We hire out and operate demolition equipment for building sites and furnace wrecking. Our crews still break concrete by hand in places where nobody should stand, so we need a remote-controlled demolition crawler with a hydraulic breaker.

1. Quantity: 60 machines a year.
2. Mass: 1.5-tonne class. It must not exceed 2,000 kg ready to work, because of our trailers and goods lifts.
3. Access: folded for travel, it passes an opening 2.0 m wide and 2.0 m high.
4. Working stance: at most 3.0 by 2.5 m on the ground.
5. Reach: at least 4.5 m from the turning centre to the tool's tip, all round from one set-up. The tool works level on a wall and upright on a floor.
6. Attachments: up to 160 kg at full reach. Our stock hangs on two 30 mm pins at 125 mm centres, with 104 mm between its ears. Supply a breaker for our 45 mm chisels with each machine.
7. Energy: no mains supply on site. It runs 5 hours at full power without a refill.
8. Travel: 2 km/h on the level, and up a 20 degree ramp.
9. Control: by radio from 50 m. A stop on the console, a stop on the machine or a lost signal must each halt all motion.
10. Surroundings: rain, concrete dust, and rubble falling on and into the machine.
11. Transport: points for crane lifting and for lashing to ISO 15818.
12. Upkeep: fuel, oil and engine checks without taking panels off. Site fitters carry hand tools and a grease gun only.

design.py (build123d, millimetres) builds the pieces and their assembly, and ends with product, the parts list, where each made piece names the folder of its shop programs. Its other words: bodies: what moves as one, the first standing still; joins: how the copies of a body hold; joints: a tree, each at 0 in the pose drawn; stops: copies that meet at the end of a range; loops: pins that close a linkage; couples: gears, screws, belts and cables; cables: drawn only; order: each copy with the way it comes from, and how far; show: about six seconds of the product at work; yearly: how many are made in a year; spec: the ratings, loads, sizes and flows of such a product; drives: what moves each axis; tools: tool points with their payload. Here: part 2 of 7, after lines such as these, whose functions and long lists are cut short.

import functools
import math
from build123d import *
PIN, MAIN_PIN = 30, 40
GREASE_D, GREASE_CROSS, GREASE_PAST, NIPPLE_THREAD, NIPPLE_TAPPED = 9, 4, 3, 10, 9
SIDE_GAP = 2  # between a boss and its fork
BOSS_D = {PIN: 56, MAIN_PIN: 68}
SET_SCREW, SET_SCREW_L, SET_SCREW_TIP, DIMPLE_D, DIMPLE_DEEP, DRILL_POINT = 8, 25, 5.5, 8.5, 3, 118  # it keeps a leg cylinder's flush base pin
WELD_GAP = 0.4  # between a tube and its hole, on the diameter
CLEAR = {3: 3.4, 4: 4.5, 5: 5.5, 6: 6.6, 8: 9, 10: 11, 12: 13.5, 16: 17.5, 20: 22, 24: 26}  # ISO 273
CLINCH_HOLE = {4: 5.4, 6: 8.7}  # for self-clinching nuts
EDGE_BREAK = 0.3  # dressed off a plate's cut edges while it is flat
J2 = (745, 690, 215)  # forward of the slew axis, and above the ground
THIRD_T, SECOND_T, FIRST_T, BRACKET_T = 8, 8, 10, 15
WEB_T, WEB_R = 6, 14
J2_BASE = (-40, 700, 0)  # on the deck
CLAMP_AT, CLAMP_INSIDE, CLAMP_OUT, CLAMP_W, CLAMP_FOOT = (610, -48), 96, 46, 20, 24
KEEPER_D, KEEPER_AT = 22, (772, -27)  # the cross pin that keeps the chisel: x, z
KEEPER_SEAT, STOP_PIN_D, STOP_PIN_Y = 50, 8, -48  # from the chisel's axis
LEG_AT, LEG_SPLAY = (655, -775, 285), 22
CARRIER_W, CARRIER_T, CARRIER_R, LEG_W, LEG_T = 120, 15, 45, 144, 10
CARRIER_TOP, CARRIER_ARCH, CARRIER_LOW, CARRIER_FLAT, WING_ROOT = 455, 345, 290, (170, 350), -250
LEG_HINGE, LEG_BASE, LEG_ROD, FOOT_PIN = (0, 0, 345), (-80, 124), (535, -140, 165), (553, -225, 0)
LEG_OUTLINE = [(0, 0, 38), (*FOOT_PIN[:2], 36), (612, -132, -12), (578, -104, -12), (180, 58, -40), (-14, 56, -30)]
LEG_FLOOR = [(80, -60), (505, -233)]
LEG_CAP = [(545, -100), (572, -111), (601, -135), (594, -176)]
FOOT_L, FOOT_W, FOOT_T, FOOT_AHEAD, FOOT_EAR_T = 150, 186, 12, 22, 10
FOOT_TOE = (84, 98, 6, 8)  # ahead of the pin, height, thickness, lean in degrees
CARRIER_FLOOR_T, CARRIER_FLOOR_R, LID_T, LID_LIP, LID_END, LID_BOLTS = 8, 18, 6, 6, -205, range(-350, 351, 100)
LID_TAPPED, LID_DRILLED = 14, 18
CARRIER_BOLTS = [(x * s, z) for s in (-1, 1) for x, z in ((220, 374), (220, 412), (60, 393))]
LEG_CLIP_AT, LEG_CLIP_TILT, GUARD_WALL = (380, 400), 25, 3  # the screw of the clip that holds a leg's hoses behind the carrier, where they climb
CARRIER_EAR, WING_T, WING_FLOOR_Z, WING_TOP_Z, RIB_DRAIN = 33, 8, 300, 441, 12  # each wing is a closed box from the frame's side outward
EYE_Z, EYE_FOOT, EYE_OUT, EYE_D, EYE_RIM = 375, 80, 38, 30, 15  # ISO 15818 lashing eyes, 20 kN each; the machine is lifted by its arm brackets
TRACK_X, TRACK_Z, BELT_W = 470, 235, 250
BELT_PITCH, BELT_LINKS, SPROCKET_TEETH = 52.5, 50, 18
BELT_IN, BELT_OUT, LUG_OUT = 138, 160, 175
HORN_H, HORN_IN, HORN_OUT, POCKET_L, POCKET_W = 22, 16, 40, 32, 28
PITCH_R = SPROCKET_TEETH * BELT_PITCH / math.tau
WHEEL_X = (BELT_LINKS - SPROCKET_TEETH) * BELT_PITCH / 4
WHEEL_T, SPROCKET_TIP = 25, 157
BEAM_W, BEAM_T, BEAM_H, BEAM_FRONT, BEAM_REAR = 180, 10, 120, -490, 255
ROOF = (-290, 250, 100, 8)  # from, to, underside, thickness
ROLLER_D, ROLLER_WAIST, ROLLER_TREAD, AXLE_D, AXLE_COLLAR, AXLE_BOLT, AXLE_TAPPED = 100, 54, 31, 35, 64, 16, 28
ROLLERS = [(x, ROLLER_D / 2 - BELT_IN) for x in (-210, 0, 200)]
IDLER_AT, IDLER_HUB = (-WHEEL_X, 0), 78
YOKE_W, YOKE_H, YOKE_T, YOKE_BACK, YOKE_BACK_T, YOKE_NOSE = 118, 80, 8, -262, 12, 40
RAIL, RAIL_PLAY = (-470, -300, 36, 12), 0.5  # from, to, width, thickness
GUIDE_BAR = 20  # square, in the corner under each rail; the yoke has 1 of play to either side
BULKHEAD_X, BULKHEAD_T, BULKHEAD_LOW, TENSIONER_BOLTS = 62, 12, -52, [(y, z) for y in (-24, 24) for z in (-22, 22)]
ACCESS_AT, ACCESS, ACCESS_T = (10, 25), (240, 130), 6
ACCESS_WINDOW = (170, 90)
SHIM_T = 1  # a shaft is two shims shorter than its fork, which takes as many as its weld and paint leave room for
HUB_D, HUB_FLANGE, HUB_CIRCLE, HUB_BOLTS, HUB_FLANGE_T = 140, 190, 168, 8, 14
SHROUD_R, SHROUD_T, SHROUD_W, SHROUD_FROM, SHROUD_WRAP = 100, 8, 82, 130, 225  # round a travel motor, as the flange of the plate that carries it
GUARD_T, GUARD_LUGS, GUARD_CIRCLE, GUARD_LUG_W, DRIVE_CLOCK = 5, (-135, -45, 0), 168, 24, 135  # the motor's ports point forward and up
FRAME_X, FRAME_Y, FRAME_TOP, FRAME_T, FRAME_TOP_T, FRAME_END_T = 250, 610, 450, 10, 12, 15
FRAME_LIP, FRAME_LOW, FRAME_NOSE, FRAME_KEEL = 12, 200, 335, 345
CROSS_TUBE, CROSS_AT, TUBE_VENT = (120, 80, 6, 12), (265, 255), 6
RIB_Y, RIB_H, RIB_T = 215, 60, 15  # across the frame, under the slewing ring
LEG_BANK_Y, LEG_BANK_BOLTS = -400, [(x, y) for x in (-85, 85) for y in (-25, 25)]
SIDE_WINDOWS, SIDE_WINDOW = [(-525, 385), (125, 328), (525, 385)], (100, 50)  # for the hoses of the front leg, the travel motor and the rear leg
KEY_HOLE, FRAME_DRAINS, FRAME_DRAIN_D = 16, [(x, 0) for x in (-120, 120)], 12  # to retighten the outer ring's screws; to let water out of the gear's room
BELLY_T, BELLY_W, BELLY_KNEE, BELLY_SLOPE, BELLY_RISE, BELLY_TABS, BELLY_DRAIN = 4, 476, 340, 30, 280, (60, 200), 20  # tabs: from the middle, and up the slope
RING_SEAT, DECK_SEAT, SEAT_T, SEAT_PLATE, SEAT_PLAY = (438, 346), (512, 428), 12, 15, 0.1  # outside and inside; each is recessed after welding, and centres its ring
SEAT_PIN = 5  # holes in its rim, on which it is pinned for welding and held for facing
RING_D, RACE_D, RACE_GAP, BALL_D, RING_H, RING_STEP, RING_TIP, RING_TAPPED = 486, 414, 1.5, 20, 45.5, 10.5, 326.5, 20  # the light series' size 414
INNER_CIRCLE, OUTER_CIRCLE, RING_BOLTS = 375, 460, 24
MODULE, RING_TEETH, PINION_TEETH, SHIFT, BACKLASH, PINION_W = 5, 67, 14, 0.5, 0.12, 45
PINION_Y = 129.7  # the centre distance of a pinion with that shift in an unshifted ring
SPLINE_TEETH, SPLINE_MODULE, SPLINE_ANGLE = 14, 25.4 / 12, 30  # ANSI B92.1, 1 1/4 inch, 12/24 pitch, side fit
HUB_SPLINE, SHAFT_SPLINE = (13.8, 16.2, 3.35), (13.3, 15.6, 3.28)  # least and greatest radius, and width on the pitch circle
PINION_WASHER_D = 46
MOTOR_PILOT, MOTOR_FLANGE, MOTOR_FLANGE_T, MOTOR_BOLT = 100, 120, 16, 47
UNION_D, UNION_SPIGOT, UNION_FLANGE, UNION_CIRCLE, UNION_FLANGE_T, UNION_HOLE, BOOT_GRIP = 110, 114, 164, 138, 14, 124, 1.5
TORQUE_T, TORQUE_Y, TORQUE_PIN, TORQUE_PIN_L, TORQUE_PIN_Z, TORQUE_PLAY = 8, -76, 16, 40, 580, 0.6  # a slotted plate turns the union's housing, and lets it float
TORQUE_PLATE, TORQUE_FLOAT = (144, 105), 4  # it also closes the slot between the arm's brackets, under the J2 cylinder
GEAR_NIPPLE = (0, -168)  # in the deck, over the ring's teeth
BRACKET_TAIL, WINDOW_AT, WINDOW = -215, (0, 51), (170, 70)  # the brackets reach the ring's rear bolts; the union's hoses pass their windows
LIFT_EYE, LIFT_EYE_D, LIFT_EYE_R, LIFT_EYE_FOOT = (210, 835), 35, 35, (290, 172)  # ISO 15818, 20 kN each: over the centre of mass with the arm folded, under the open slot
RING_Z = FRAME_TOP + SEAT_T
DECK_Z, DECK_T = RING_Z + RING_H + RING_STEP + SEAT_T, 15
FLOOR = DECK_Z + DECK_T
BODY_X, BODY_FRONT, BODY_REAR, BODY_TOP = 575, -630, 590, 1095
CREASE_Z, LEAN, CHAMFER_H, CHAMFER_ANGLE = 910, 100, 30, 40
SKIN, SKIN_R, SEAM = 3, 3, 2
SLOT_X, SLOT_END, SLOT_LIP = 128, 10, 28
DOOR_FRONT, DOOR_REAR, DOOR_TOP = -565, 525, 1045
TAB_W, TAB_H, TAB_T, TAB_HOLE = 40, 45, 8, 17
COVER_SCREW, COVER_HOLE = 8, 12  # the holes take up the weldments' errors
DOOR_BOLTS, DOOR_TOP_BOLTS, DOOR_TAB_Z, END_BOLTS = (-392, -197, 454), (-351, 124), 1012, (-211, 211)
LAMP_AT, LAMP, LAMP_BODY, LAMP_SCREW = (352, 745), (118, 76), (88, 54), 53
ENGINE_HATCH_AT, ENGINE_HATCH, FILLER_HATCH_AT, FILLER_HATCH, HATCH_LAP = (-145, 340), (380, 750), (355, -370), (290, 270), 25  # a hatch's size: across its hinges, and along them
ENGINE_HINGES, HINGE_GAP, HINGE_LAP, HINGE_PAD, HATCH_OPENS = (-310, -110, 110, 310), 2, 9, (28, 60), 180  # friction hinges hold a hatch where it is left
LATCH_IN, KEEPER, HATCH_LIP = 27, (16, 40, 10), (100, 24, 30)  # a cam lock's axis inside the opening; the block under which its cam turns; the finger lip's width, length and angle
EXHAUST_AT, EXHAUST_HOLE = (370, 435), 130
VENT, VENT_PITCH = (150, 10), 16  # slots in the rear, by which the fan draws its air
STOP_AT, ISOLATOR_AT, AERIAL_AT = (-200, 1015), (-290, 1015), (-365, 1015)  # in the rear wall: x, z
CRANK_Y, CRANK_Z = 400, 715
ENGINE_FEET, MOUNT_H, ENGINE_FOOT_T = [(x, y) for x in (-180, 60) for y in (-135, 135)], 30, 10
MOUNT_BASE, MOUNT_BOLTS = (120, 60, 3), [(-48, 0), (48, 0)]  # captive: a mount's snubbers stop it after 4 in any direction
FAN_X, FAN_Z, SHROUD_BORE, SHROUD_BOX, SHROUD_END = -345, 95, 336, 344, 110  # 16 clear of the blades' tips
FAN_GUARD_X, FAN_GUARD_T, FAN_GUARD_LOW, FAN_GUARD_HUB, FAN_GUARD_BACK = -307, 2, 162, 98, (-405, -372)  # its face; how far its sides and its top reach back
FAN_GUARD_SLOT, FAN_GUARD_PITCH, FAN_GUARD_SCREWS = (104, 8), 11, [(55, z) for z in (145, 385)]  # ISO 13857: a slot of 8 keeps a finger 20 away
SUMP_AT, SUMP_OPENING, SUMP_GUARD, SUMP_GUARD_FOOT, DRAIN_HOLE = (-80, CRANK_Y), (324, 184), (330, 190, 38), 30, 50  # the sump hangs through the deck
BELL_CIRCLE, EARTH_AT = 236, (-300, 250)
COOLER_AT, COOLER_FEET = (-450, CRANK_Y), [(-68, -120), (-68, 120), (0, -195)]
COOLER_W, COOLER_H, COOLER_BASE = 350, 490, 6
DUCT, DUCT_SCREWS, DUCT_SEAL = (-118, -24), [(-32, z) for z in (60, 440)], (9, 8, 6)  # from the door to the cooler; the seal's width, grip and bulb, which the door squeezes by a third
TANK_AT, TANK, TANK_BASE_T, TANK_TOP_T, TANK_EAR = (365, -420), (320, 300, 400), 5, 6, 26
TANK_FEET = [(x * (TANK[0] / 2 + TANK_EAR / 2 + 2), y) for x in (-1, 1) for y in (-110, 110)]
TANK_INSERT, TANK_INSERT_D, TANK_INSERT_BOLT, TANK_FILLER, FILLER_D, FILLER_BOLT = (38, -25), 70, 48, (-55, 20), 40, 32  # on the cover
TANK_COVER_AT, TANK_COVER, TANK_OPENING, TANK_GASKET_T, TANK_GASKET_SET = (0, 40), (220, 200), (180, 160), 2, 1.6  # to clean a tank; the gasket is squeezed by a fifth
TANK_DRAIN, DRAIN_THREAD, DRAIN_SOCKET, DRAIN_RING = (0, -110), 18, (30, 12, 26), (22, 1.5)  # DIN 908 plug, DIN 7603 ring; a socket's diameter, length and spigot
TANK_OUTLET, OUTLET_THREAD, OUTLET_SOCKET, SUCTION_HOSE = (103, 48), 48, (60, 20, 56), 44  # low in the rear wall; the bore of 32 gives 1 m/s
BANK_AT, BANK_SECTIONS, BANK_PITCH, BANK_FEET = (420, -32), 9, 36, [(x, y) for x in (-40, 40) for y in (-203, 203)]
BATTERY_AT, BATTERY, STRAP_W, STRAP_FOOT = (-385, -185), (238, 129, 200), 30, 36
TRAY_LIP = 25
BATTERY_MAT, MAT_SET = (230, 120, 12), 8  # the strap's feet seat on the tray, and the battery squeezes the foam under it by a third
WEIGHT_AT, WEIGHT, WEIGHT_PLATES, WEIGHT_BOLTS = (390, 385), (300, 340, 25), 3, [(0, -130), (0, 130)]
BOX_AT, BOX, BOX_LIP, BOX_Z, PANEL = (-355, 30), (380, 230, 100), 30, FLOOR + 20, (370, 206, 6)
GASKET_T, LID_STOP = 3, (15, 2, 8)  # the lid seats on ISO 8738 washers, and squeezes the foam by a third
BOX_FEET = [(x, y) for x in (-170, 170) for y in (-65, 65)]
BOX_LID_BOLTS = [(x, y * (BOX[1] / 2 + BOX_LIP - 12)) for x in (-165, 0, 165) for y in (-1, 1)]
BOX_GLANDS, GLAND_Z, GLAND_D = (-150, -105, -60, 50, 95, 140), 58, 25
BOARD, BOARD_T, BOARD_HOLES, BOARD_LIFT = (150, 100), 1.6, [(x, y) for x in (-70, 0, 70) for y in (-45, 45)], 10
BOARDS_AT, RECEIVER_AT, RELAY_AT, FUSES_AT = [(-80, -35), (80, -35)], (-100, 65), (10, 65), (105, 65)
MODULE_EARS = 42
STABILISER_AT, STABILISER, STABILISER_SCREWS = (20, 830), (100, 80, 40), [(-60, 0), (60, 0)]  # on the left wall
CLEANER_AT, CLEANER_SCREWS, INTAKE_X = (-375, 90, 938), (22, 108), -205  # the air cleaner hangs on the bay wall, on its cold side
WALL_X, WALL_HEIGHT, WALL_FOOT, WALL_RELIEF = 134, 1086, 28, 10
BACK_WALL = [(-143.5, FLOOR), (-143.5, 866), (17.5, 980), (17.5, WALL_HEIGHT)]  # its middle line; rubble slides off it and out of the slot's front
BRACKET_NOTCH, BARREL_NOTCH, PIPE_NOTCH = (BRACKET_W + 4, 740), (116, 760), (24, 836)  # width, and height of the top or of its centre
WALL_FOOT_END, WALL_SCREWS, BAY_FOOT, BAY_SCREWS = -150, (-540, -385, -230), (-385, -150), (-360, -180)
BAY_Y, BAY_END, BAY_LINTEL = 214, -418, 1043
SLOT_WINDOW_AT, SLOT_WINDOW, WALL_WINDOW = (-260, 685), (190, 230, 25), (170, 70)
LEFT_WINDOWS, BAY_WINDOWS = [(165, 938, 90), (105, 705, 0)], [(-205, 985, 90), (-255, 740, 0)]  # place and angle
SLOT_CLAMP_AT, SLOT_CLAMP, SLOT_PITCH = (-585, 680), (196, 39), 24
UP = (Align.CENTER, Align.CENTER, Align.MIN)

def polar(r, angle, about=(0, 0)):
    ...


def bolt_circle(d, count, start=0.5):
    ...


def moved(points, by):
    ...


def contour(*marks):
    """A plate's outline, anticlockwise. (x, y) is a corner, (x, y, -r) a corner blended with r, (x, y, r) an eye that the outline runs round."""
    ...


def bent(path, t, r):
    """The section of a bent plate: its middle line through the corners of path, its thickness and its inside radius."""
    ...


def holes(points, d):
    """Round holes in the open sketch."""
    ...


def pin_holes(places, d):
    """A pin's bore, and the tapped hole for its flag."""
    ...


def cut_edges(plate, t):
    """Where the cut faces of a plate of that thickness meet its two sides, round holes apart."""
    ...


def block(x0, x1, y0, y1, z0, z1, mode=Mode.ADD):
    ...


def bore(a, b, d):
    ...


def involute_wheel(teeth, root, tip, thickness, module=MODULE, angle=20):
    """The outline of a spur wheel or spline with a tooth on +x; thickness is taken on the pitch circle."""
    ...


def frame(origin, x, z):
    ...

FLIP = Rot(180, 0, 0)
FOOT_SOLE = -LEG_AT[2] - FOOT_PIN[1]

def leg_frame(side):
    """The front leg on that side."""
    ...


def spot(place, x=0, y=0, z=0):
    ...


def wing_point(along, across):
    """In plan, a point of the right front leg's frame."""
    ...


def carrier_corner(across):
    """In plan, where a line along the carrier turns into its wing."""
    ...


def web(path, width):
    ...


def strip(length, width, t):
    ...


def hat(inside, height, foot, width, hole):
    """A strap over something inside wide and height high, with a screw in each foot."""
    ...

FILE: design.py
def make_keeper_pin():
    with BuildPart() as pin:
        Cylinder(KEEPER_D / 2, KEEPER_SEAT - STOP_PIN_Y - STOP_PIN_D / 2 - 0.2, align=UP)
        chamfer(pin.edges().filter_by(GeomType.CIRCLE), 1)
    return pin.part


# ================================================================ Outriggers


def carrier_plate(side, dressed):
    """The front (1) or rear (-1) plate of a leg carrier, bent to the legs' splay; it lies as on the front carrier."""
    across = side * (CARRIER_W - CARRIER_T) / 2
    corner, root = carrier_corner(across), wing_point(WING_ROOT, across)
    low, top = CARRIER_LOW - LEG_AT[2], CARRIER_TOP - LEG_AT[2]
    with BuildPart() as plate:
        with BuildSketch(Plane.XY.offset(CARRIER_LOW)):
            add(bent([(-root[0], root[1]), (-corner[0], corner[1]), corner, root], CARRIER_T, CARRIER_R))
        extrude(amount=CARRIER_TOP - CARRIER_LOW)
        for hand in (1, -1):
            with BuildSketch(Plane(leg_frame(hand)).offset(hand * across)):
                add(contour((WING_ROOT, low), (WING_ROOT + 25, low, -60), (0, 0, 40), (*LEG_BASE, CARRIER_EAR), (LID_END, top), (WING_ROOT, top)))
                holes([(0, 0)], BOSS_D[PIN] + WELD_GAP)
                holes([LEG_BASE], PIN)
            extrude(amount=CARRIER_T / 2, both=True)
            if side > 0:
                bore(spot(leg_frame(hand), *LEG_BASE, hand * across), spot(leg_frame(hand), LEG_BASE[0], top, hand * across), SET_SCREW)
        with BuildSketch(Plane.XZ.offset(-corner[1])):
            near, far = CARRIER_FLAT
            add(contour((-far, CARRIER_LOW), (far, CARRIER_LOW), (near, CARRIER_ARCH, -80), (-near, CARRIER_ARCH, -80)))
            if side < 0:
                with Locations(*CARRIER_BOLTS):
                    Circle(CLEAR[16] / 2)
                with Locations(*[(x * LEG_CLIP_AT[0], LEG_CLIP_AT[1]) for x in (-1, 1)]):
                    Circle(3)
        extrude(amount=CARRIER_T / 2, both=True, mode=Mode.SUBTRACT)
        for x in LID_BOLTS:
            bore((x, corner[1], CARRIER_TOP), (x, corner[1], CARRIER_TOP - LID_TAPPED), 8)
            bore((x, corner[1], CARRIER_TOP), (x, corner[1], CARRIER_TOP - LID_DRILLED), 6.8)
        if dressed:
            chamfer(cut_edges(plate, CARRIER_T), EDGE_BREAK)
    return plate.part


def make_carrier_front(dressed=True):
    return carrier_plate(1, dressed)


def make_carrier_rear(dressed=True):
    return carrier_plate(-1, dressed)


def make_carrier_floor():
    near, far = CARRIER_FLAT
    with BuildPart() as plate:
        with BuildSketch():
            add(bent([(-far, CARRIER_LOW + 14), (-near, CARRIER_ARCH + 13), (near, CARRIER_ARCH + 13), (far, CARRIER_LOW + 14)], CARRIER_FLOOR_T, CARRIER_FLOOR_R))
        extrude(amount=CARRIER_W / 2 - CARRIER_T, both=True)
    return plate.part


def floor_top(x):
    """The height of the carrier's floor on its slope."""
    (near, far), high, low = CARRIER_FLAT, CARRIER_ARCH + 13, CARRIER_LOW + 14
    slope = (high - low) / (far - near)
    return high - slope * (x - near) + CARRIER_FLOOR_T / 2 * math.hypot(1, slope)


def make_carrier_rib():
    """It stands in line with the frame's side, and takes the wing's twist to the bolts"""
    y, low = CARRIER_W / 2 - CARRIER_T, floor_top(FRAME_X - FRAME_T)
    with BuildPart() as plate:
        with BuildSketch():
            add(contour((-y, low), (y, low), (y, WING_TOP_Z), (-y, WING_TOP_Z)))
            holes([(0, low)], 2 * RIB_DRAIN)
        extrude(amount=FRAME_T)
    return plate.part


def wing_plate(start):
    """Between the carrier's plates, in plan, from x = start round the corner to the lid's end."""
    inside, middle = CARRIER_W / 2 - CARRIER_T, -FRAME_Y - CARRIER_W / 2
    outer, inner = ((*carrier_corner(side * inside), -CARRIER_R - CARRIER_T * (side < 0)) for side in (1, -1))
    with BuildPart() as plate:
        with BuildSketch():
            add(contour((start, middle - inside), outer, wing_point(LID_END, inside), wing_point(LID_END, -inside), inner, (start, middle + inside)))
        extrude(amount=WING_T)
    return plate.part


def make_wing_top():
    return wing_plate(FRAME_X - FRAME_T)


def make_wing_floor():
    return wing_plate(CARRIER_FLAT[1] + 2)  # water drains by the gap at its start


def make_wing_end():
    return strip(CARRIER_W - 2 * CARRIER_T, WING_TOP_Z - WING_FLOOR_Z - WING_T, WING_T)


def make_lashing_eye():
    with BuildPart() as plate:
        with BuildSketch():
            add(contour((0, -EYE_FOOT / 2), (EYE_OUT, 0, EYE_D / 2 + EYE_RIM), (0, EYE_FOOT / 2)))
            holes([(EYE_OUT, 0)], EYE_D)
        extrude(amount=CARRIER_T)
    return plate.part


def lid_screws():
    return [(x, -FRAME_Y - CARRIER_W / 2 + side * (CARRIER_W - CARRIER_T) / 2) for side in (-1, 1) for x in LID_BOLTS]


def make_carrier_lid(dressed=True):
    edge = CARRIER_W / 2 + LID_LIP
    right = [carrier_corner(edge), (*wing_point(LID_END, edge), -10), (*wing_point(LID_END, -edge), -10), carrier_corner(-edge)]
    with BuildPart() as lid:
        with BuildSketch():
            add(contour(*right, *[(-p[0], *p[1:]) for p in right[::-1]]))
            holes(lid_screws(), CLEAR[8])
        extrude(amount=LID_T)
        if dressed:
            chamfer(cut_edges(lid, LID_T), EDGE_BREAK)
    return lid.part


def make_leg_side(dressed=True):
    with BuildPart() as plate:
        with BuildSketch():
            add(contour(*LEG_OUTLINE))
            pin_holes([LEG_HINGE, LEG_ROD], PIN)
            holes([FOOT_PIN], BOSS_D[PIN] + WELD_GAP)
        extrude(amount=LEG_T)
        if dressed:
            chamfer(cut_edges(plate, LEG_T), EDGE_BREAK)
    return plate.part


def make_leg_floor():
    return strip(math.dist(*LEG_FLOOR), LEG_W - 2 * LEG_T, WEB_T)


def make_leg_cap():
    return web(LEG_CAP, LEG_W - 2 * LEG_T)


def make_foot_sole():
    with BuildPart() as sole:
        with BuildSketch():
            RectangleRounded(FOOT_L, FOOT_W, 8)
        extrude(amount=FOOT_T)
    return sole.part


def make_foot_ear():
    low, (ahead, high, _, lean) = FOOT_SOLE + FOOT_T, FOOT_TOE
    with BuildPart() as ear:
        with BuildSketch():
            add(contour((FOOT_AHEAD - FOOT_L / 2 + 10, low), (ahead + 6, low), (ahead + 6 - high * math.tan(math.radians(lean)), low + high + 6, -12), (48, low + high + 6, -12), (0, 0, 42)))
            pin_holes([(0, 0, FOOT_PIN[2])], PIN)
        extrude(amount=FOOT_EAR_T)
    return ear.part


def make_foot_toe():
    return strip(FOOT_TOE[1], LEG_W + 2 * SIDE_GAP, FOOT_TOE[2])


# ================================================================ Tracks


def belt_station(s):
    """The place on the belt's pitch line at s from its rear end, with x pointing outward from the wheel's centre line."""
    quarter, run = math.pi * PITCH_R / 2, 2 * WHEEL_X
    lap, s = divmod(s + quarter, 2 * quarter + run)
    turn = Rot(0, 0, 180 * lap)
    if s < 2 * quarter:
        return turn * Pos(WHEEL_X, 0) * Rot(0, 0, math.degrees((s - quarter) / PITCH_R))
    return turn * Pos(WHEEL_X - s + 2 * quarter, 0) * Rot(0, 0, 90)


def make_rubber_track():
    edge = BELT_W / 2
    with BuildPart() as link:  # a lug, and the two guide horns of the steel core under it
        with BuildSketch():
            add(contour((BELT_OUT - 3, -15), (LUG_OUT, -9), (LUG_OUT, 9), (BELT_OUT - 3, 15)))
        extrude(amount=edge, both=True)
        chamfer(link.edges().filter_by(Axis.Y).group_by(Axis.X)[-1], 10)
        for side in (-1, 1):
            with BuildSketch(Plane.XY.offset(side * HORN_IN)):
                add(contour((BELT_IN - HORN_H, -6), (BELT_IN + 2, -12), (BELT_IN + 2, 12), (BELT_IN - HORN_H, 6)))
            extrude(amount=side * (HORN_OUT - HORN_IN))
    with BuildPart() as belt:
        with BuildSketch():
            SlotCenterToCenter(2 * WHEEL_X, 2 * BELT_OUT)
            SlotCenterToCenter(2 * WHEEL_X, 2 * BELT_IN, mode=Mode.SUBTRACT)
        extrude(amount=edge, both=True)
        with Locations(*[belt_station(k * BELT_PITCH) * Pos(BELT_IN + 6, 0) for k in range(BELT_LINKS)]):
            Box(28, POCKET_L, POCKET_W, mode=Mode.SUBTRACT)
        with Locations(*[belt_station((k + 0.5) * BELT_PITCH) for k in range(BELT_LINKS)]):
            add(link.part)
    return belt.part


def make_sprocket():
    step, teeth = 360 / SPROCKET_TEETH, []
    for k in range(SPROCKET_TEETH):
        teeth += [(*polar(r, k * step + angle), -blend) for r, angle, blend in ((BELT_IN, -5.5, 5), (SPROCKET_TIP, -2.2, 3), (SPROCKET_TIP, 2.2, 3), (BELT_IN, 5.5, 5))]
    with BuildPart() as wheel:
        with BuildSketch():
            add(contour(*teeth))
            holes([(0, 0)], HUB_D + WELD_GAP)
            holes(bolt_circle(HUB_CIRCLE, HUB_BOLTS), CLEAR[10])
        extrude(amount=WHEEL_T)
    return wheel.part


def access_screws():
    return [(x * (ACCESS[0] / 2 - 15), y * (ACCESS[1] / 2 - 15)) for x in (-1, 1) for y in (-1, 1)]


def make_beam_outer():
    with BuildPart() as plate:
        with BuildSketch():
            add(contour((BEAM_FRONT, -BEAM_H, -80), (BEAM_REAR, -BEAM_H, -15), (BEAM_REAR, BEAM_H, -15), (BEAM_FRONT, BEAM_H, -80)))
            holes(ROLLERS, CLEAR[AXLE_BOLT])
            holes(moved(access_screws(), ACCESS_AT), 10)
            with Locations(ACCESS_AT):
                RectangleRounded(*ACCESS_WINDOW, 20, mode=Mode.SUBTRACT)  # to reach the tensioner's valve and nut
        extrude(amount=BEAM_T)
    return plate.part


def make_beam_inner():
    with BuildPart() as plate:
        with BuildSketch():
            add(contour((BEAM_FRONT, -BEAM_H, -80), (WHEEL_X, 0, BEAM_H), (BEAM_FRONT, BEAM_H, -80)))
            holes(ROLLERS, CLEAR[AXLE_BOLT])
            holes([(WHEEL_X, 0)], HUB_D - 10 + WELD_GAP)
            holes(moved(bolt_circle(HUB_CIRCLE, HUB_BOLTS), (WHEEL_X, 0)), CLEAR[10])
        extrude(amount=BEAM_T)
    return plate.part


def make_drive_hood():
    """About the drive's axis. Its top runs forward past the roof's end, and its ramp ends under the cross tube"""
    end, below = 90 - SHROUD_WRAP, CROSS_AT[1] - CROSS_TUBE[1] / 2 - TRACK_Z
    ramp = (below - polar(SHROUD_R, end)[1]) / math.sin(math.radians(end - 90))
    side = lambda r: [(SHROUD_FROM - WHEEL_X, r), (0, r), polar(r, (90 + end) / 2), polar(r, end), polar(ramp, end - 90, polar(r, end))]
    inner, outer = side(SHROUD_R), side(SHROUD_R + SHROUD_T)
    with BuildPart() as hood:
        with BuildSketch():
            with BuildLine():
                Polyline(inner[1], inner[0], outer[0], outer[1])
                Polyline(inner[3], inner[4], outer[4], outer[3])
                for points in (inner, outer):
                    ThreePointArc(*points[1:4])
            make_face()
        extrude(amount=SHROUD_W / 2, both=True)
    return hood.part


def guard_screws():
    return [polar(GUARD_CIRCLE / 2, angle) for angle in GUARD_LUGS]


def make_guard_lug():
    with BuildPart() as lug:
        with BuildSketch():
            with Locations((SHROUD_R, 0)):
                SlotCenterToCenter(2 * SHROUD_R - GUARD_CIRCLE, GUARD_LUG_W)
            Circle(SHROUD_R, mode=Mode.INTERSECT)
            holes([(GUARD_CIRCLE / 2, 0)], COVER_SCREW)
        extrude(amount=TAB_T)
    return lug.part


def make_motor_guard():
    with BuildPart() as plate:
        with BuildSketch():
            Circle(SHROUD_R + SHROUD_T)
            with Locations((CROSS_AT[0] + CROSS_TUBE[0] / 2 + SEAM - WHEEL_X, 0)):
                Rectangle(SHROUD_R, 2 * SHROUD_R, align=(Align.MAX, Align.CENTER), mode=Mode.SUBTRACT)
            holes(guard_screws(), CLEAR[COVER_SCREW])
        extrude(amount=GUARD_T)
    return plate.part


def make_beam_roof():
    return strip(ROOF[1] - ROOF[0], BEAM_W - 2 * BEAM_T, ROOF[3])


def make_beam_bulkhead():
    with BuildPart() as plate:
        with BuildSketch():
            with Locations((0, (ROOF[2] + BULKHEAD_LOW) / 2)):
                Rectangle(BEAM_W - 2 * BEAM_T, ROOF[2] - BULKHEAD_LOW)
            holes([(0, 0)], CLEAR[20])
        extrude(amount=BULKHEAD_T)
    return plate.part


def make_yoke_rail():
    return strip(RAIL[1] - RAIL[0], RAIL[2], RAIL[3])


def make_yoke_guide():
    return strip(RAIL[1] - RAIL[0], GUIDE_BAR, GUIDE_BAR)


def make_yoke_side():
    with BuildPart() as plate:
        with BuildSketch():
            add(contour((-WHEEL_X - YOKE_NOSE, -YOKE_H / 2, -8), (YOKE_BACK, -YOKE_H / 2), (YOKE_BACK, YOKE_H / 2), (-WHEEL_X - YOKE_NOSE, YOKE_H / 2, -8)))
            holes([IDLER_AT], CLEAR[AXLE_BOLT])
        extrude(amount=YOKE_T)
    return plate.part


def make_yoke_back():
    with BuildPart() as plate:
        with BuildSketch():
            Rectangle(YOKE_W - 2 * YOKE_T, YOKE_H)
            holes([p[::-1] for p in TENSIONER_BOLTS], CLEAR[10])
        extrude(amount=YOKE_BACK_T)
    return plate.part


def make_axle_shim():
    with BuildPart() as shim:
        with BuildSketch():
            Circle(AXLE_COLLAR / 2)
            holes([(0, 0)], CLEAR[AXLE_BOLT])
        extrude(amount=SHIM_T)
    return shim.part


def make_access_cover():
    with BuildPart() as cover:
        with BuildSketch():
            RectangleRounded(*ACCESS, 10)
            holes(access_screws(), CLEAR[10])
        extrude(amount=ACCESS_T)
    return cover.part


# ================================================================ Lower frame

FRAME_UNDER, FRAME_INSIDE = FRAME_TOP - FRAME_TOP_T, FRAME_Y - FRAME_END_T


def make_frame_side(dressed=True):
    with BuildPart() as plate:
        with BuildSketch():
            add(contour((-FRAME_INSIDE, FRAME_NOSE + 8), (-FRAME_KEEL, FRAME_LOW, -100), (FRAME_KEEL, FRAME_LOW, -100), (FRAME_INSIDE, FRAME_NOSE + 8), (FRAME_INSIDE, FRAME_UNDER), (-FRAME_INSIDE, FRAME_UNDER)))
            with Locations(*[(side * CROSS_AT[0], CROSS_AT[1]) for side in (-1, 1)]):
                RectangleRounded(CROSS_TUBE[0] + WELD_GAP, CROSS_TUBE[1] + WELD_GAP, CROSS_TUBE[3], mode=Mode.SUBTRACT)
            with Locations(*SIDE_WINDOWS):
                SlotOverall(*SIDE_WINDOW, mode=Mode.SUBTRACT)
        extrude(amount=FRAME_T)
        if dressed:
            chamfer(cut_edges(plate, FRAME_T), EDGE_BREAK)
    return plate.part


def make_frame_end():
    with BuildPart() as plate:
        with BuildSketch():
            with Locations((0, (FRAME_NOSE + FRAME_UNDER) / 2)):
                Rectangle(2 * (FRAME_X + FRAME_LIP), FRAME_UNDER - FRAME_NOSE)
            holes(CARRIER_BOLTS, CLEAR[16])
        extrude(amount=FRAME_END_T)
    return plate.part


def union_screws():
    """They lie between the rotor's elbows."""
    return bolt_circle(UNION_CIRCLE, 3, 0.75)

def make_frame_top():
    with BuildPart() as plate:
        with BuildSketch():
            Rectangle(2 * (FRAME_X + FRAME_LIP), 2 * FRAME_Y - FRAME_END_T)
            holes([(0, 0)], UNION_SPIGOT + WELD_GAP)
            holes(union_screws(), 10)
            holes(bolt_circle(INNER_CIRCLE, RING_BOLTS, 0), CLEAR[12])
            holes(bolt_circle(OUTER_CIRCLE, 4), KEY_HOLE)
            holes(FRAME_DRAINS, FRAME_DRAIN_D)
            holes(moved(LEG_BANK_BOLTS, (0, LEG_BANK_Y)), CLEAR[10])
        extrude(amount=FRAME_TOP_T)
    return plate.part


def make_frame_rib():
    return strip(2 * (FRAME_X - FRAME_T), RIB_H, RIB_T)


def make_cross_tube():
    w, h, wall, r = CROSS_TUBE
    with BuildPart() as tube:
        with BuildSketch(Plane.YZ):
            RectangleRounded(w, h, r)
            RectangleRounded(w - 2 * wall, h - 2 * wall, r - wall, mode=Mode.SUBTRACT)
        extrude(amount=TRACK_X - BEAM_W / 2, both=True)
        bore((0, 0, 0), (0, 0, -h), TUBE_VENT)
    return tube.part


def seat_pins(size):
    return bolt_circle(size[0] - 12, 6, 0.125)


def make_ring_seat():
    with BuildPart() as seat:
        with BuildSketch():
            Circle(RING_SEAT[0] / 2)
            holes([(0, 0)], RING_SEAT[1])
            holes(seat_pins(RING_SEAT), SEAT_PIN)
            holes(bolt_circle(INNER_CIRCLE, RING_BOLTS, 0), CLEAR[12])
        extrude(amount=SEAT_PLATE)
        bore((0, 0, SEAT_T), (0, 0, SEAT_PLATE), RACE_D - RACE_GAP + SEAT_PLAY)
    return seat.part


def belly_seats():
    """The places of a belly plate's screws on its upper face, z downward."""
    across, top = FRAME_X - FRAME_T - TAB_HOLE, CROSS_AT[1] - CROSS_TUBE[1] / 2
    faces = (Pos(0, BELLY_TABS[0], top), Pos(0, BELLY_KNEE, top) * Rot(BELLY_SLOPE, 0, 0) * Pos(0, BELLY_TABS[1]))
    return [face * Pos(side * across, 0) * Rot(0, 0, 90 * side) * FLIP for face in faces for side in (1, -1)]


def make_belly_plate():
    """The rear half; it lies against the cross tube."""
    z = CROSS_AT[1] - CROSS_TUBE[1] / 2 - BELLY_T / 2
    knee = (BELLY_KNEE + BELLY_T / 2 * math.tan(math.radians(BELLY_SLOPE / 2)), z)
    with BuildPart() as plate:
        with BuildSketch(Plane.YZ):
            add(bent([(SEAM / 2, z), knee, polar(BELLY_RISE, BELLY_SLOPE, knee)], BELLY_T, BELLY_T))
        extrude(amount=BELLY_W / 2, both=True)
        for seat in belly_seats():
            with Locations(seat):
                Cylinder(COVER_HOLE / 2, 3 * BELLY_T, mode=Mode.SUBTRACT)
        for x, _ in FRAME_DRAINS:
            bore((x, BELLY_TABS[0], z - BELLY_T), (x, BELLY_TABS[0], z + BELLY_T), BELLY_DRAIN)
    return plate.part


# ================================================================ Slew drive and deck

TOOTH = MODULE * (math.pi / 2 + 2 * SHIFT * math.tan(math.radians(20)))
PINION_Z = RING_Z + 5
MOTOR_BOLTS = [(x * MOTOR_BOLT, y * MOTOR_BOLT) for x in (-1, 1) for y in (-1, 1)]
DECK_X, DECK_FRONT, DECK_REAR = BODY_X - SKIN - SEAM, BODY_FRONT + SKIN + SEAM, BODY_REAR - SKIN - SEAM
STRAP_BOLTS = [(side * ((BATTERY[0] + 1) / 2 + SKIN + STRAP_FOOT / 2), 0) for side in (-1, 1)]


def spline(size):
    return involute_wheel(SPLINE_TEETH, *size, SPLINE_MODULE, SPLINE_ANGLE)


def make_slew_pinion():
    """Its rim is 1.3 tooth depths thick over the spline."""
    pitch = MODULE * PINION_TEETH / 2
    with BuildPart() as pinion:
        extrude(involute_wheel(PINION_TEETH, pitch - (1.25 - SHIFT) * MODULE, pitch + (1 + SHIFT) * MODULE, TOOTH - BACKLASH), PINION_W, dir=(0, 0, 1))
        extrude(spline(HUB_SPLINE), PINION_W, dir=(0, 0, 1), mode=Mode.SUBTRACT)
    return pinion.part


def make_pinion_washer():
    with BuildPart() as washer:
        with BuildSketch():
            Circle(PINION_WASHER_D / 2)
            holes([(0, 0)], CLEAR[8])
        extrude(amount=WEB_T)
    return washer.part


def make_torque_plate():
    """It stands on the deck. The pin in the union's housing lies in its slot, free to move along it and through it."""
    with BuildPart() as plate:
        with BuildSketch():
            Rectangle(*TORQUE_PLATE, align=(Align.CENTER, Align.MIN))
            with Locations((0, TORQUE_PIN_Z - FLOOR)):
                SlotCenterToCenter(2 * TORQUE_FLOAT, TORQUE_PIN + TORQUE_PLAY, rotation=90, mode=Mode.SUBTRACT)
        extrude(amount=TORQUE_T)
    return plate.part


def make_deck_seat():
    """As it lies for its recess; under the deck it hangs the other way up."""
    with BuildPart() as seat:
        with BuildSketch():
            Circle(DECK_SEAT[0] / 2)
            holes([(0, 0)], DECK_SEAT[1])
            holes(seat_pins(DECK_SEAT), SEAT_PIN)
            holes(bolt_circle(OUTER_CIRCLE, RING_BOLTS, 0), 12)
        extrude(amount=SEAT_PLATE)
        bore((0, 0, SEAT_T), (0, 0, SEAT_PLATE), RING_D + SEAT_PLAY)
    return seat.part


def sump_guard_screws():
    return [(side * (SUMP_GUARD[0] / 2 + SKIN + SUMP_GUARD_FOOT / 2), 0) for side in (-1, 1)]


def make_sump_guard():
    length, width, high = SUMP_GUARD
    with BuildPart() as guard:
        add(hat(length, high, SUMP_GUARD_FOOT, width, CLEAR[8]))
        bore((0, 0, high), (0, 0, high + SKIN), DRAIN_HOLE)
    return guard.part


def mount_screws():
    return [p for foot in moved(ENGINE_FEET, (0, CRANK_Y)) for p in moved(MOUNT_BOLTS, foot)]


def wall_screws():
    return [(side * (WALL_X + SKIN + WALL_FOOT / 2), y) for side in (-1, 1) for y in WALL_SCREWS] + [(x, BAY_Y - WALL_FOOT / 2) for x in BAY_SCREWS]


def make_deck(dressed=True):
    fixings = [EARTH_AT] + moved(COOLER_FEET, COOLER_AT) + moved(BANK_FEET, BANK_AT) + moved(STRAP_BOLTS, BATTERY_AT)
    fixings += moved(TANK_FEET, TANK_AT) + moved(TANK_FEET, (-TANK_AT[0], TANK_AT[1]))
    with BuildPart() as deck:
        with BuildSketch():
            with Locations((0, (DECK_FRONT + DECK_REAR) / 2)):
                RectangleRounded(2 * DECK_X, DECK_REAR - DECK_FRONT, 8)
            holes([(0, 0)], UNION_HOLE)
            holes([(0, PINION_Y)], MOTOR_PILOT)
            holes(bolt_circle(OUTER_CIRCLE, RING_BOLTS, 0), 12)
            holes(moved(MOTOR_BOLTS, (0, PINION_Y)), 12)
            holes(fixings, 10)
            holes(moved(BOX_FEET, BOX_AT), 6)
            holes(mount_screws(), 10)
            holes(moved(WEIGHT_BOLTS, WEIGHT_AT), 12)
            holes([GEAR_NIPPLE], NIPPLE_THREAD)
            holes([(side * TANK_AT[0] + TANK_DRAIN[0], TANK_AT[1] + TANK_DRAIN[1]) for side in (-1, 1)], DRAIN_HOLE)
            holes(moved(sump_guard_screws(), SUMP_AT) + wall_screws(), 8)
            with Locations(SUMP_AT):
                RectangleRounded(*SUMP_OPENING, 20, mode=Mode.SUBTRACT)
        extrude(amount=DECK_T)
        if dressed:
            chamfer(cut_edges(deck, DECK_T), EDGE_BREAK)
    return deck.part


def make_arm_bracket():
    """x forward from the slew axis, y above the ground."""
    with BuildPart() as plate:
        with BuildSketch():
            add(contour((BRACKET_TAIL, FLOOR), (-DECK_FRONT - 12, FLOOR), (*J2[:2], 58), (400, 700, -400), (LIFT_EYE_FOOT[0], 715, -40), (*LIFT_EYE, LIFT_EYE_R), (LIFT_EYE_FOOT[1], 730, -20), (*J2_BASE[:2], 56), (BRACKET_TAIL, FLOOR + 40, -20)))
            holes([LIFT_EYE], LIFT_EYE_D)
            pin_holes([J2, J2_BASE], MAIN_PIN)
            with Locations((WINDOW_AT[0], FLOOR + WINDOW_AT[1])):
                SlotOverall(*WINDOW, mode=Mode.SUBTRACT)
        extrude(amount=BRACKET_T)
    return plate.part


def make_cover_tab():
    with BuildPart() as tab:
        with BuildSketch():
            with Locations((0, TAB_H / 2)):
                Rectangle(TAB_W, TAB_H)
            holes([(0, TAB_HOLE)], COVER_SCREW)
        extrude(amount=TAB_T)
    return tab.part


def make_counterweight():
    with BuildPart() as plate:
        with BuildSketch():
            RectangleRounded(*WEIGHT[:2], 20)
            holes(WEIGHT_BOLTS, CLEAR[12])
        extrude(amount=WEIGHT[2])
    return plate.part


def insert_screws():
    return [(TANK_INSERT[0] + x * TANK_INSERT_BOLT, TANK_INSERT[1]) for x in (-1, 1)]


def make_tank_base():
    with BuildPart() as plate:
        with BuildSketch():
            RectangleRounded(TANK[0] + 2 * TANK_EAR + 4, TANK[1] + 12, 8)
            holes(TANK_FEET, CLEAR[10])
            holes([TANK_DRAIN], DRAIN_SOCKET[2] + WELD_GAP)
        extrude(amount=TANK_BASE_T)
    return plate.part


def make_tank_wall():
    """Two of these, each a side and an end, stand round a tank."""
    x, y = (TANK[0] - SKIN) / 2, (TANK[1] - SKIN) / 2
    with BuildPart() as wall:
        with BuildSketch():
            add(bent([(SKIN / 2 - x, -y), (x, -y), (x, y + SKIN / 2)], SKIN, SKIN_R))
        extrude(amount=TANK[2] - TANK_TOP_T)
    return wall.part


OUTLET_SEAT = frame((TANK_OUTLET[0], -TANK[1] / 2, TANK_OUTLET[1]), (1, 0, 0), (0, -1, 0))  # on its wall, z outward


def make_outlet_wall():
    with BuildPart() as wall:
        add(make_tank_wall())
        bore(OUTLET_SEAT.position, spot(OUTLET_SEAT, z=-SKIN), OUTLET_SOCKET[2] + WELD_GAP)
    return wall.part


def cover_screws():
    x, y = ((outer + inner) / 4 for outer, inner in zip(TANK_COVER, TANK_OPENING))
    return [(i * (x - 4 * abs(j)), j * (y - 4 * abs(i))) for i in (-1, 0, 1) for j in (-1, 0, 1) if i or j]


def tank_screws():
    return insert_screws() + moved([(0, -FILLER_BOLT), (0, FILLER_BOLT)], TANK_FILLER)


def make_tank_top():
    with BuildPart() as plate:
        with BuildSketch():
            RectangleRounded(TANK[0] + 10, TANK[1] + 10, 8)
            with Locations(TANK_COVER_AT):
                RectangleRounded(*TANK_OPENING, 30, mode=Mode.SUBTRACT)
            holes(moved(cover_screws(), TANK_COVER_AT), 6)
        extrude(amount=TANK_TOP_T)
    return plate.part


def make_tank_cover():
    with BuildPart() as plate:
        with BuildSketch():
            RectangleRounded(*TANK_COVER, 20)
            holes([TANK_INSERT], TANK_INSERT_D + 1)
            holes([TANK_FILLER], FILLER_D + 1)
            holes(tank_screws(), 6)
            holes(cover_screws(), CLEAR[6])
        extrude(amount=TANK_TOP_T)
    return plate.part


def make_tank_gasket():
    with BuildPart() as gasket:
        with BuildSketch():
            RectangleRounded(*TANK_COVER, 20)
            RectangleRounded(*TANK_OPENING, 30, mode=Mode.SUBTRACT)
            holes(cover_screws(), CLEAR[6])
        extrude(amount=TANK_GASKET_T)
    return gasket.part


def make_duct_side():
    """x and y are the cooler's x and z. With the top and the deck it leads all the cooler's hot air out of doors."""
    with BuildPart() as plate:
        with BuildSketch():
            add(contour((DUCT[0], COOLER_BASE), (DUCT[1], COOLER_BASE), (DUCT[1], COOLER_H), (DUCT[0], COOLER_H)))
            holes(DUCT_SCREWS, CLEAR[6])
        extrude(amount=SKIN)
    return plate.part


def make_duct_top():
    return strip(DUCT[1] - DUCT[0], COOLER_W + 2 * SKIN, SKIN)


def make_fan_guard():
    """About the fan's axis, x as the body's. It is lowered over the hub, and screwed to the shroud's sides."""
    t, face, edge, centre = FAN_GUARD_T, FAN_GUARD_X, (SHROUD_BOX + FAN_GUARD_T) / 2, CRANK_Z + FAN_Z - FLOOR
    flat, (sides, top), (length, width) = SHROUD_BOX / 2 - 2 * t, FAN_GUARD_BACK, FAN_GUARD_SLOT
    rows = [k * FAN_GUARD_PITCH for k in range(-13, 15)]
    with BuildPart() as guard:
        with BuildSketch(Plane.XY.offset(-FAN_GUARD_LOW)):
            add(bent([(sides, -edge), (face, -edge), (face, edge), (sides, edge)], t, t))
        extrude(amount=FAN_GUARD_LOW + flat)
        with BuildSketch(Plane.XZ):
            add(bent([(face, 0), (face, edge + t), (top, edge + t)], t, t))
        extrude(amount=flat, both=True)
        with BuildSketch(Plane.YZ.offset(face)):
            with Locations((0, -FAN_GUARD_LOW)):
                SlotCenterToCenter(2 * FAN_GUARD_LOW, FAN_GUARD_HUB, rotation=90)
            with Locations(*[(side * (FAN_GUARD_HUB / 2 + 6 + length / 2), z) for side in (-1, 1) for z in rows]):
                SlotOverall(length, width)
            with Locations(*[(0, z) for z in rows if z > FAN_GUARD_HUB / 2 + width]):
                SlotOverall(FAN_GUARD_HUB, width)
        extrude(amount=t, both=True, mode=Mode.SUBTRACT)
        for x, z in FAN_GUARD_SCREWS:
            bore((COOLER_AT[0] + x, -COOLER_W, z - centre), (COOLER_AT[0] + x, COOLER_W, z - centre), CLEAR[6])
    return guard.part


def make_battery_strap():
    return hat(BATTERY[0] + 1, BATTERY[2] + MAT_SET, STRAP_FOOT, STRAP_W, CLEAR[10])


def make_battery_mat():
    return strip(*BATTERY_MAT)


def make_battery_tray():
    y = (BATTERY[1] + 1 + SKIN) / 2
    with BuildPart() as tray:
        with BuildSketch(Plane.YZ):
            add(bent([(-y, TRAY_LIP), (-y, SKIN / 2), (y, SKIN / 2), (y, TRAY_LIP)], SKIN, SKIN_R))
        extrude(amount=STRAP_BOLTS[1][0] + STRAP_FOOT / 2, both=True)
        for x, y in STRAP_BOLTS:
            bore((x, y, 0), (x, y, SKIN), CLEAR[10])
    return tray.part


def module_screws(at):
    return [(at[0] + side * MODULE_EARS, at[1]) for side in (-1, 1)]


def make_box_tray():
    y, top, lip = (BOX[1] - SKIN) / 2, BOX[2] - SKIN / 2, BOX[1] / 2 + BOX_LIP
    with BuildPart() as tray:
        with BuildSketch(Plane.YZ):
            add(bent([(-lip, top), (-y, top), (-y, SKIN / 2), (y, SKIN / 2), (y, top), (lip, top)], SKIN, SKIN_R))
        extrude(amount=BOX[0] / 2, both=True)
        with BuildSketch():
            for points, d in ((BOX_FEET, CLEAR[6]), (BOX_LID_BOLTS, CLINCH_HOLE[6])):
                with Locations(*points):
                    Circle(d / 2)
        extrude(amount=BOX[2], mode=Mode.SUBTRACT)
        for x in BOX_GLANDS:
            bore((x, 0, GLAND_Z), (x, BOX[1] / 2, GLAND_Z), GLAND_D + 0.4)
    return tray.part


def make_box_panel():
    """It carries all that is in the box, so that no screw pierces the floor."""
    with BuildPart() as panel:
        with BuildSketch():
            RectangleRounded(*PANEL[:2], 6)
            holes(BOX_FEET, CLEAR[6])
            holes([p for at in BOARDS_AT for p in moved(BOARD_HOLES, at)], 3)
            holes([p for at in (RECEIVER_AT, RELAY_AT, FUSES_AT) for p in module_screws(at)], 4)
        extrude(amount=PANEL[2])
    return panel.part


def make_box_end():
    y = BOX[1] / 2 + BOX_LIP
    with BuildPart() as plate:
        with BuildSketch():
            add(contour((-BOX[1] / 2, 0), (BOX[1] / 2, 0), (BOX[1] / 2, BOX[2] - 12, -4), (y, BOX[2] - 12), (y, BOX[2]), (-y, BOX[2]), (-y, BOX[2] - 12), (-BOX[1] / 2, BOX[2] - 12, -4)))
        extrude(amount=SKIN)
    return plate.part


def box_cover(t, window):
    with BuildPart() as plate:
        with BuildSketch():
            RectangleRounded(BOX[0] + 2 * SKIN + 8, BOX[1] + 2 * BOX_LIP, 4)
            holes(BOX_LID_BOLTS, LID_STOP[0] + 0.5 if window else CLEAR[6])
            if window:
                RectangleRounded(BOX[0] - 10, BOX[1] - 2 * SKIN, 6, mode=Mode.SUBTRACT)
        extrude(amount=t)
    return plate.part


def make_box_lid():
    return box_cover(SKIN, False)


def make_box_gasket():
    return box_cover(GASKET_T, True)


def make_driver_board():
    with BuildPart() as board:
        with BuildSketch():
            Rectangle(*BOARD)
            holes(BOARD_HOLES, 3.2)
        extrude(amount=BOARD_T)
    return board.part


# ================================================================ Covers. The hood and its side frames lie as on the body.

SLOPE = math.atan2(LEAN, BODY_TOP - CREASE_Z)
TILT = math.radians(CHAMFER_ANGLE)
HOOD_X = BODY_X - SKIN
HOOD_TOP_X = BODY_X - CHAMFER_H * math.tan(TILT) - SKIN * math.cos(TILT) - 0.2
WALL_TOP = BODY_TOP - CHAMFER_H - (SKIN + SKIN_R) * math.tan(TILT / 2)


def front_y(z, inside=0):
    """The leaning front at height z, so far inside its outer face."""
    return BODY_FRONT + (z - CREASE_Z) * math.tan(SLOPE) + inside / math.cos(SLOPE)


def crease_z(inside):
    return CREASE_Z - inside * math.tan(SLOPE / 2)


def hinge_screws(hinges, side):
    """In a hatch's frame: those of the leaves on the roof (-1), or on the hatch (1)."""
    return [(side * TORQUE_HINGE_PX / 2, y + end * TORQUE_HINGE_PY / 2) for y in hinges for end in (-1, 1)]


def latch_x(size):
    return HINGE_GAP + size[0] - HATCH_LAP - LATCH_IN


def hatches():
    """Each hatch's frame on the roof, with y along its hinges' pins and x toward its latch; its size; the places of its hinges."""
    edge = lambda at, turn, size: Pos(*at) * Rot(0, 0, turn) * Pos(-size[0] / 2 - HINGE_GAP, 0)
    fillers = {name + " hatch": (edge((side * FILLER_HATCH_AT[0], FILLER_HATCH_AT[1]), 90 - 90 * side, FILLER_HATCH), FILLER_HATCH, [0]) for name, side in (("oil", 1), ("fuel", -1))}
    return {"engine hatch": (edge(ENGINE_HATCH_AT, 90, ENGINE_HATCH), ENGINE_HATCH, ENGINE_HINGES), **fillers}


def make_hood(dressed=True):
    mid, wide = SKIN / 2, BODY_X + 10
    top, rear = BODY_TOP - mid, BODY_REAR - mid
    slope = Plane((0, BODY_FRONT, CREASE_Z), x_dir=(1, 0, 0), z_dir=(0, -math.cos(SLOPE), math.sin(SLOPE)))
    up_slope = lambda z: (z - CREASE_Z) / math.cos(SLOPE)
    slope_end = up_slope(BODY_TOP) - (SKIN + SKIN_R) * math.tan(math.pi / 4 - SLOPE / 2)
    rear_end = BODY_TOP - SKIN - SKIN_R
    with BuildPart() as hood:
        with BuildSketch(Plane.YZ):
            add(bent([(BODY_FRONT + mid, DECK_Z), (BODY_FRONT + mid, crease_z(mid)), (front_y(top, mid), top), (rear, top), (rear, DECK_Z)], SKIN, SKIN_R))
        extrude(amount=HOOD_X, both=True)
        for plane, start, end in ((slope, up_slope(WALL_TOP), slope_end), (Plane.XZ.offset(SKIN - BODY_REAR), WALL_TOP, rear_end)):
            with BuildSketch(plane):  # the corners give way to the side frames' chamfers
                Polygon((HOOD_X, start), (wide, start), (wide, end + 20), (HOOD_TOP_X, end + 20), (HOOD_TOP_X, end), align=None)
                mirror(about=Plane.YZ)
            extrude(amount=20, both=True, mode=Mode.SUBTRACT)
        for side in (-1, 1):
            block(side * HOOD_TOP_X, side * wide, front_y(BODY_TOP) + 1, BODY_REAR - SKIN - 1, BODY_TOP - 6, BODY_TOP + 1, Mode.SUBTRACT)
        with BuildSketch(Plane.XY.offset(DECK_Z)):
            add(contour((-SLOT_X, BODY_FRONT - 5), (SLOT_X, BODY_FRONT - 5), (SLOT_X, SLOT_END), (-SLOT_X, SLOT_END)))
        extrude(amount=BODY_TOP, mode=Mode.SUBTRACT)
        with BuildSketch(Plane.XY.offset(BODY_TOP)):
            for place, size, hinges in hatches().values():
                with Locations(place * Pos(HINGE_GAP + HINGE_LAP, 0)):
                    RectangleRounded(size[0] - HINGE_LAP - HATCH_LAP, size[1] - 2 * HATCH_LAP, 20, align=(Align.MIN, Align.CENTER))
                with Locations(*[place * Pos(*at) for at in hinge_screws(hinges, -1)]):
                    Circle(CLINCH_HOLE[6] / 2)
            with Locations(EXHAUST_AT):
                Circle(EXHAUST_HOLE / 2)
        extrude(amount=-SKIN, mode=Mode.SUBTRACT)
        with BuildSketch(Plane.XZ.offset(-BODY_FRONT)):
            for side in (-1, 1):
                with Locations((side * LAMP_AT[0], LAMP_AT[1])):
                    RectangleRounded(LAMP_BODY[0] + 1, LAMP_BODY[1] + 1, 4)
                    with GridLocations(2 * LAMP_SCREW, 0, 2, 1):
                        Circle(CLINCH_HOLE[4] / 2)
            with Locations(*[(x, FLOOR + TAB_HOLE) for x in END_BOLTS]):
                Circle(COVER_HOLE / 2)
        extrude(amount=-SKIN, mode=Mode.SUBTRACT)
        with BuildSketch(Plane.XZ.offset(-BODY_REAR)):  # the rear wall
            with Locations(*[(x, FLOOR + TAB_HOLE) for x in END_BOLTS]):
                Circle(COVER_HOLE / 2)
            for at, d in ((STOP_AT, 22.3), (ISOLATOR_AT, 22.3), (AERIAL_AT, 16.3)):
                with Locations(at):
                    Circle(d / 2)
            with Locations((150, 850)):
                with GridLocations(VENT[0] + 25, VENT_PITCH, 4, 15):
                    SlotOverall(*VENT)
        extrude(amount=SKIN, mode=Mode.SUBTRACT)
        if dressed:
            chamfer(cut_edges(hood, SKIN).filter_by_position(Axis.X, 1 - HOOD_TOP_X, HOOD_TOP_X - 1), EDGE_BREAK)  # its side edges lie in the welds, which are ground smooth
    return hood.part


def side_frame(dressed):
    """The right one: posts, a rail above the door, and the chamfer."""
    inside = BODY_X - SKIN
    lean_in = Vector(-math.sin(TILT), 0, math.cos(TILT))
    chamfer_face = Plane((BODY_X, 0, BODY_TOP - CHAMFER_H), x_dir=(0, 1, 0), z_dir=(math.cos(TILT), 0, math.sin(TILT)))
    start, end, corner = BODY_TOP - CHAMFER_H - WALL_TOP, CHAMFER_H / lean_in.Z, front_y(WALL_TOP + 3)
    with BuildPart() as side:
        with BuildSketch(Plane.YZ.offset(inside)):
            add(contour((BODY_FRONT, DECK_Z), (DOOR_FRONT, DECK_Z), (DOOR_FRONT, CREASE_Z + 60, -6), (DOOR_FRONT + 40, DOOR_TOP, -6), (DOOR_REAR, DOOR_TOP, -6), (DOOR_REAR, DECK_Z), (BODY_REAR, DECK_Z), (BODY_REAR, WALL_TOP), (corner, WALL_TOP), (BODY_FRONT, CREASE_Z)))
        extrude(amount=SKIN)
        knee = Plane((inside, (corner + BODY_REAR) / 2, WALL_TOP), x_dir=(1, 0, 0), z_dir=(0, 0, 1))
        with BuildSketch(knee):
            Rectangle(SKIN, BODY_REAR - corner, align=(Align.MIN, Align.CENTER))
        revolve(axis=Axis((inside - SKIN_R, 0, WALL_TOP), (0, -1, 0)), revolution_arc=CHAMFER_ANGLE)
        with BuildSketch(chamfer_face):
            add(contour((corner, start), (BODY_REAR, start), (BODY_REAR, end), (front_y(BODY_TOP), end)))
        extrude(amount=-SKIN)
        if dressed:
            chamfer(cut_edges(side, SKIN).filter_by_position(Axis.Z, DECK_Z - 1, DOOR_TOP + 1), EDGE_BREAK)  # the chamfer's edges lie in the welds
    return side.part


def make_right_side_frame(dressed=True):
    return side_frame(dressed)


def make_left_side_frame(dressed=True):
    with BuildPart() as side:
        add(mirror(side_frame(dressed), Plane.YZ, mode=Mode.PRIVATE))
    return side.part


def slot_edge(start):
    """x rearward, y above the ground: a strip round the edge of the arm's slot, from so far inside the hood's outer face."""
    rim = lambda d: [(SLOT_END, BODY_TOP - d), (front_y(BODY_TOP - d, d), BODY_TOP - d, -SKIN_R - 1), (BODY_FRONT + d, crease_z(d), -SKIN_R - 1), (BODY_FRONT + d, FLOOR + 4)]
    with BuildPart() as cheek:
        with BuildSketch():
            add(contour(*rim(start), *rim(SLOT_LIP)[::-1]))
        extrude(amount=SKIN)
    return cheek.part


def make_slot_cheek():
    return slot_edge(SKIN + 0.1)


def make_slot_guard():
    return slot_edge(0)  # it keeps the hoses off the cheek and the hood's cut edge


def make_slot_back():
    return strip(2 * (SLOT_X + SKIN), SLOT_LIP - SKIN, SKIN)


def footed(span, screws, side):
    """Bends a foot on the open wall, which has x along it and y above the ground, toward that side of z."""
    mid = SKIN / 2
    block(span[0] - SKIN, span[1] + SKIN, FLOOR, FLOOR + WALL_RELIEF, 0, SKIN, Mode.SUBTRACT)
    section = bent([(FLOOR + WALL_RELIEF, mid), (FLOOR + mid, mid), (FLOOR + mid, mid + side * (mid + WALL_FOOT))], SKIN, SKIN_R)
    extrude(Plane.YZ.offset(span[0]) * section, span[1] - span[0], dir=(1, 0, 0))
    for x in screws:
        z = mid + side * (mid + WALL_FOOT / 2)
        bore((x, FLOOR, z), (x, FLOOR + SKIN, z), CLEAR[8])


def wall_windows(places):
    with Locations(*[Location((x, y), angle) for x, y, angle in places]):
        SlotOverall(*WALL_WINDOW, mode=Mode.SUBTRACT)


def wall_front():
    """A slot wall's front edge, downward, 3 inside the hood."""
    return [(front_y(WALL_HEIGHT, 2 * SKIN), WALL_HEIGHT), (BODY_FRONT + 2 * SKIN, crease_z(2 * SKIN)), (BODY_FRONT + 2 * SKIN, FLOOR)]


def slot_clamp_screws():
    return [(side * (SLOT_CLAMP[0] / 2 + SKIN + CLAMP_FOOT / 2), 0) for side in (-1, 1)]


def make_right_slot_wall():
    with BuildPart() as wall:
        with BuildSketch():
            add(contour(*wall_front(), *moved(BACK_WALL, (2 * SKIN, 0))))
            holes([(SLOT_CLAMP_AT[0], SLOT_CLAMP_AT[1] + up) for up, _ in slot_clamp_screws()], CLEAR[6])
            with Locations(SLOT_WINDOW_AT):
                RectangleRounded(*SLOT_WINDOW, mode=Mode.SUBTRACT)
        extrude(amount=SKIN)
        footed((BODY_FRONT + 2 * SKIN, BACK_WALL[0][0] + 2 * SKIN), WALL_SCREWS, 1)
    return wall.part


def make_left_slot_wall():
    """It runs on to the bay wall."""
    with BuildPart() as wall:
        with BuildSketch():
            add(contour(*wall_front(), (BAY_Y, FLOOR), (BAY_Y, WALL_HEIGHT)))
            holes(moved(STABILISER_SCREWS, STABILISER_AT), CLINCH_HOLE[6])
            wall_windows(LEFT_WINDOWS)
        extrude(amount=SKIN)
        footed((BODY_FRONT + 2 * SKIN, WALL_FOOT_END), WALL_SCREWS, -1)
    return wall.part


def make_back_slot_wall():
    """It is notched over the arm's brackets and the J2 cylinder."""
    y = BACK_WALL[0][0]
    with BuildPart() as wall:
        with BuildSketch(Plane.YZ):
            add(bent(BACK_WALL, SKIN, SKIN_R))
        extrude(amount=WALL_X, both=True)
        with BuildSketch(Plane.XZ.offset(-y)):
            with Locations((0, FLOOR)):
                Rectangle(BRACKET_NOTCH[0], 2 * (BRACKET_NOTCH[1] - FLOOR))
                for wide, high in (BARREL_NOTCH, PIPE_NOTCH):
                    SlotCenterToCenter(2 * (high - FLOOR), wide, rotation=90)
        extrude(amount=SKIN, both=True, mode=Mode.SUBTRACT)
    return wall.part


def make_bay_wall():
    """x as the body's. The cooler's side and the duct carry it on to the far door, under its lintel."""
    door = SKIN - HOOD_X + SKIN
    with BuildPart() as wall:
        with BuildSketch():
            add(contour((BAY_END, FLOOR), (-WALL_X, FLOOR), (-WALL_X, WALL_HEIGHT), (-HOOD_TOP_X + SKIN, WALL_HEIGHT), (door, WALL_TOP - SKIN), (door, BAY_LINTEL), (BAY_END, BAY_LINTEL, -6)))
            holes([(CLEANER_AT[0] + x, CLEANER_AT[2]) for x in CLEANER_SCREWS], CLEAR[6])
            wall_windows(BAY_WINDOWS)
        extrude(amount=SKIN)
        footed(BAY_FOOT, BAY_SCREWS, 1)
    return wall.part


def door_screws():
    return [(y, FLOOR + TAB_HOLE) for y in DOOR_BOLTS] + [(y, DOOR_TAB_Z + TAB_HOLE) for y in DOOR_TOP_BOLTS]
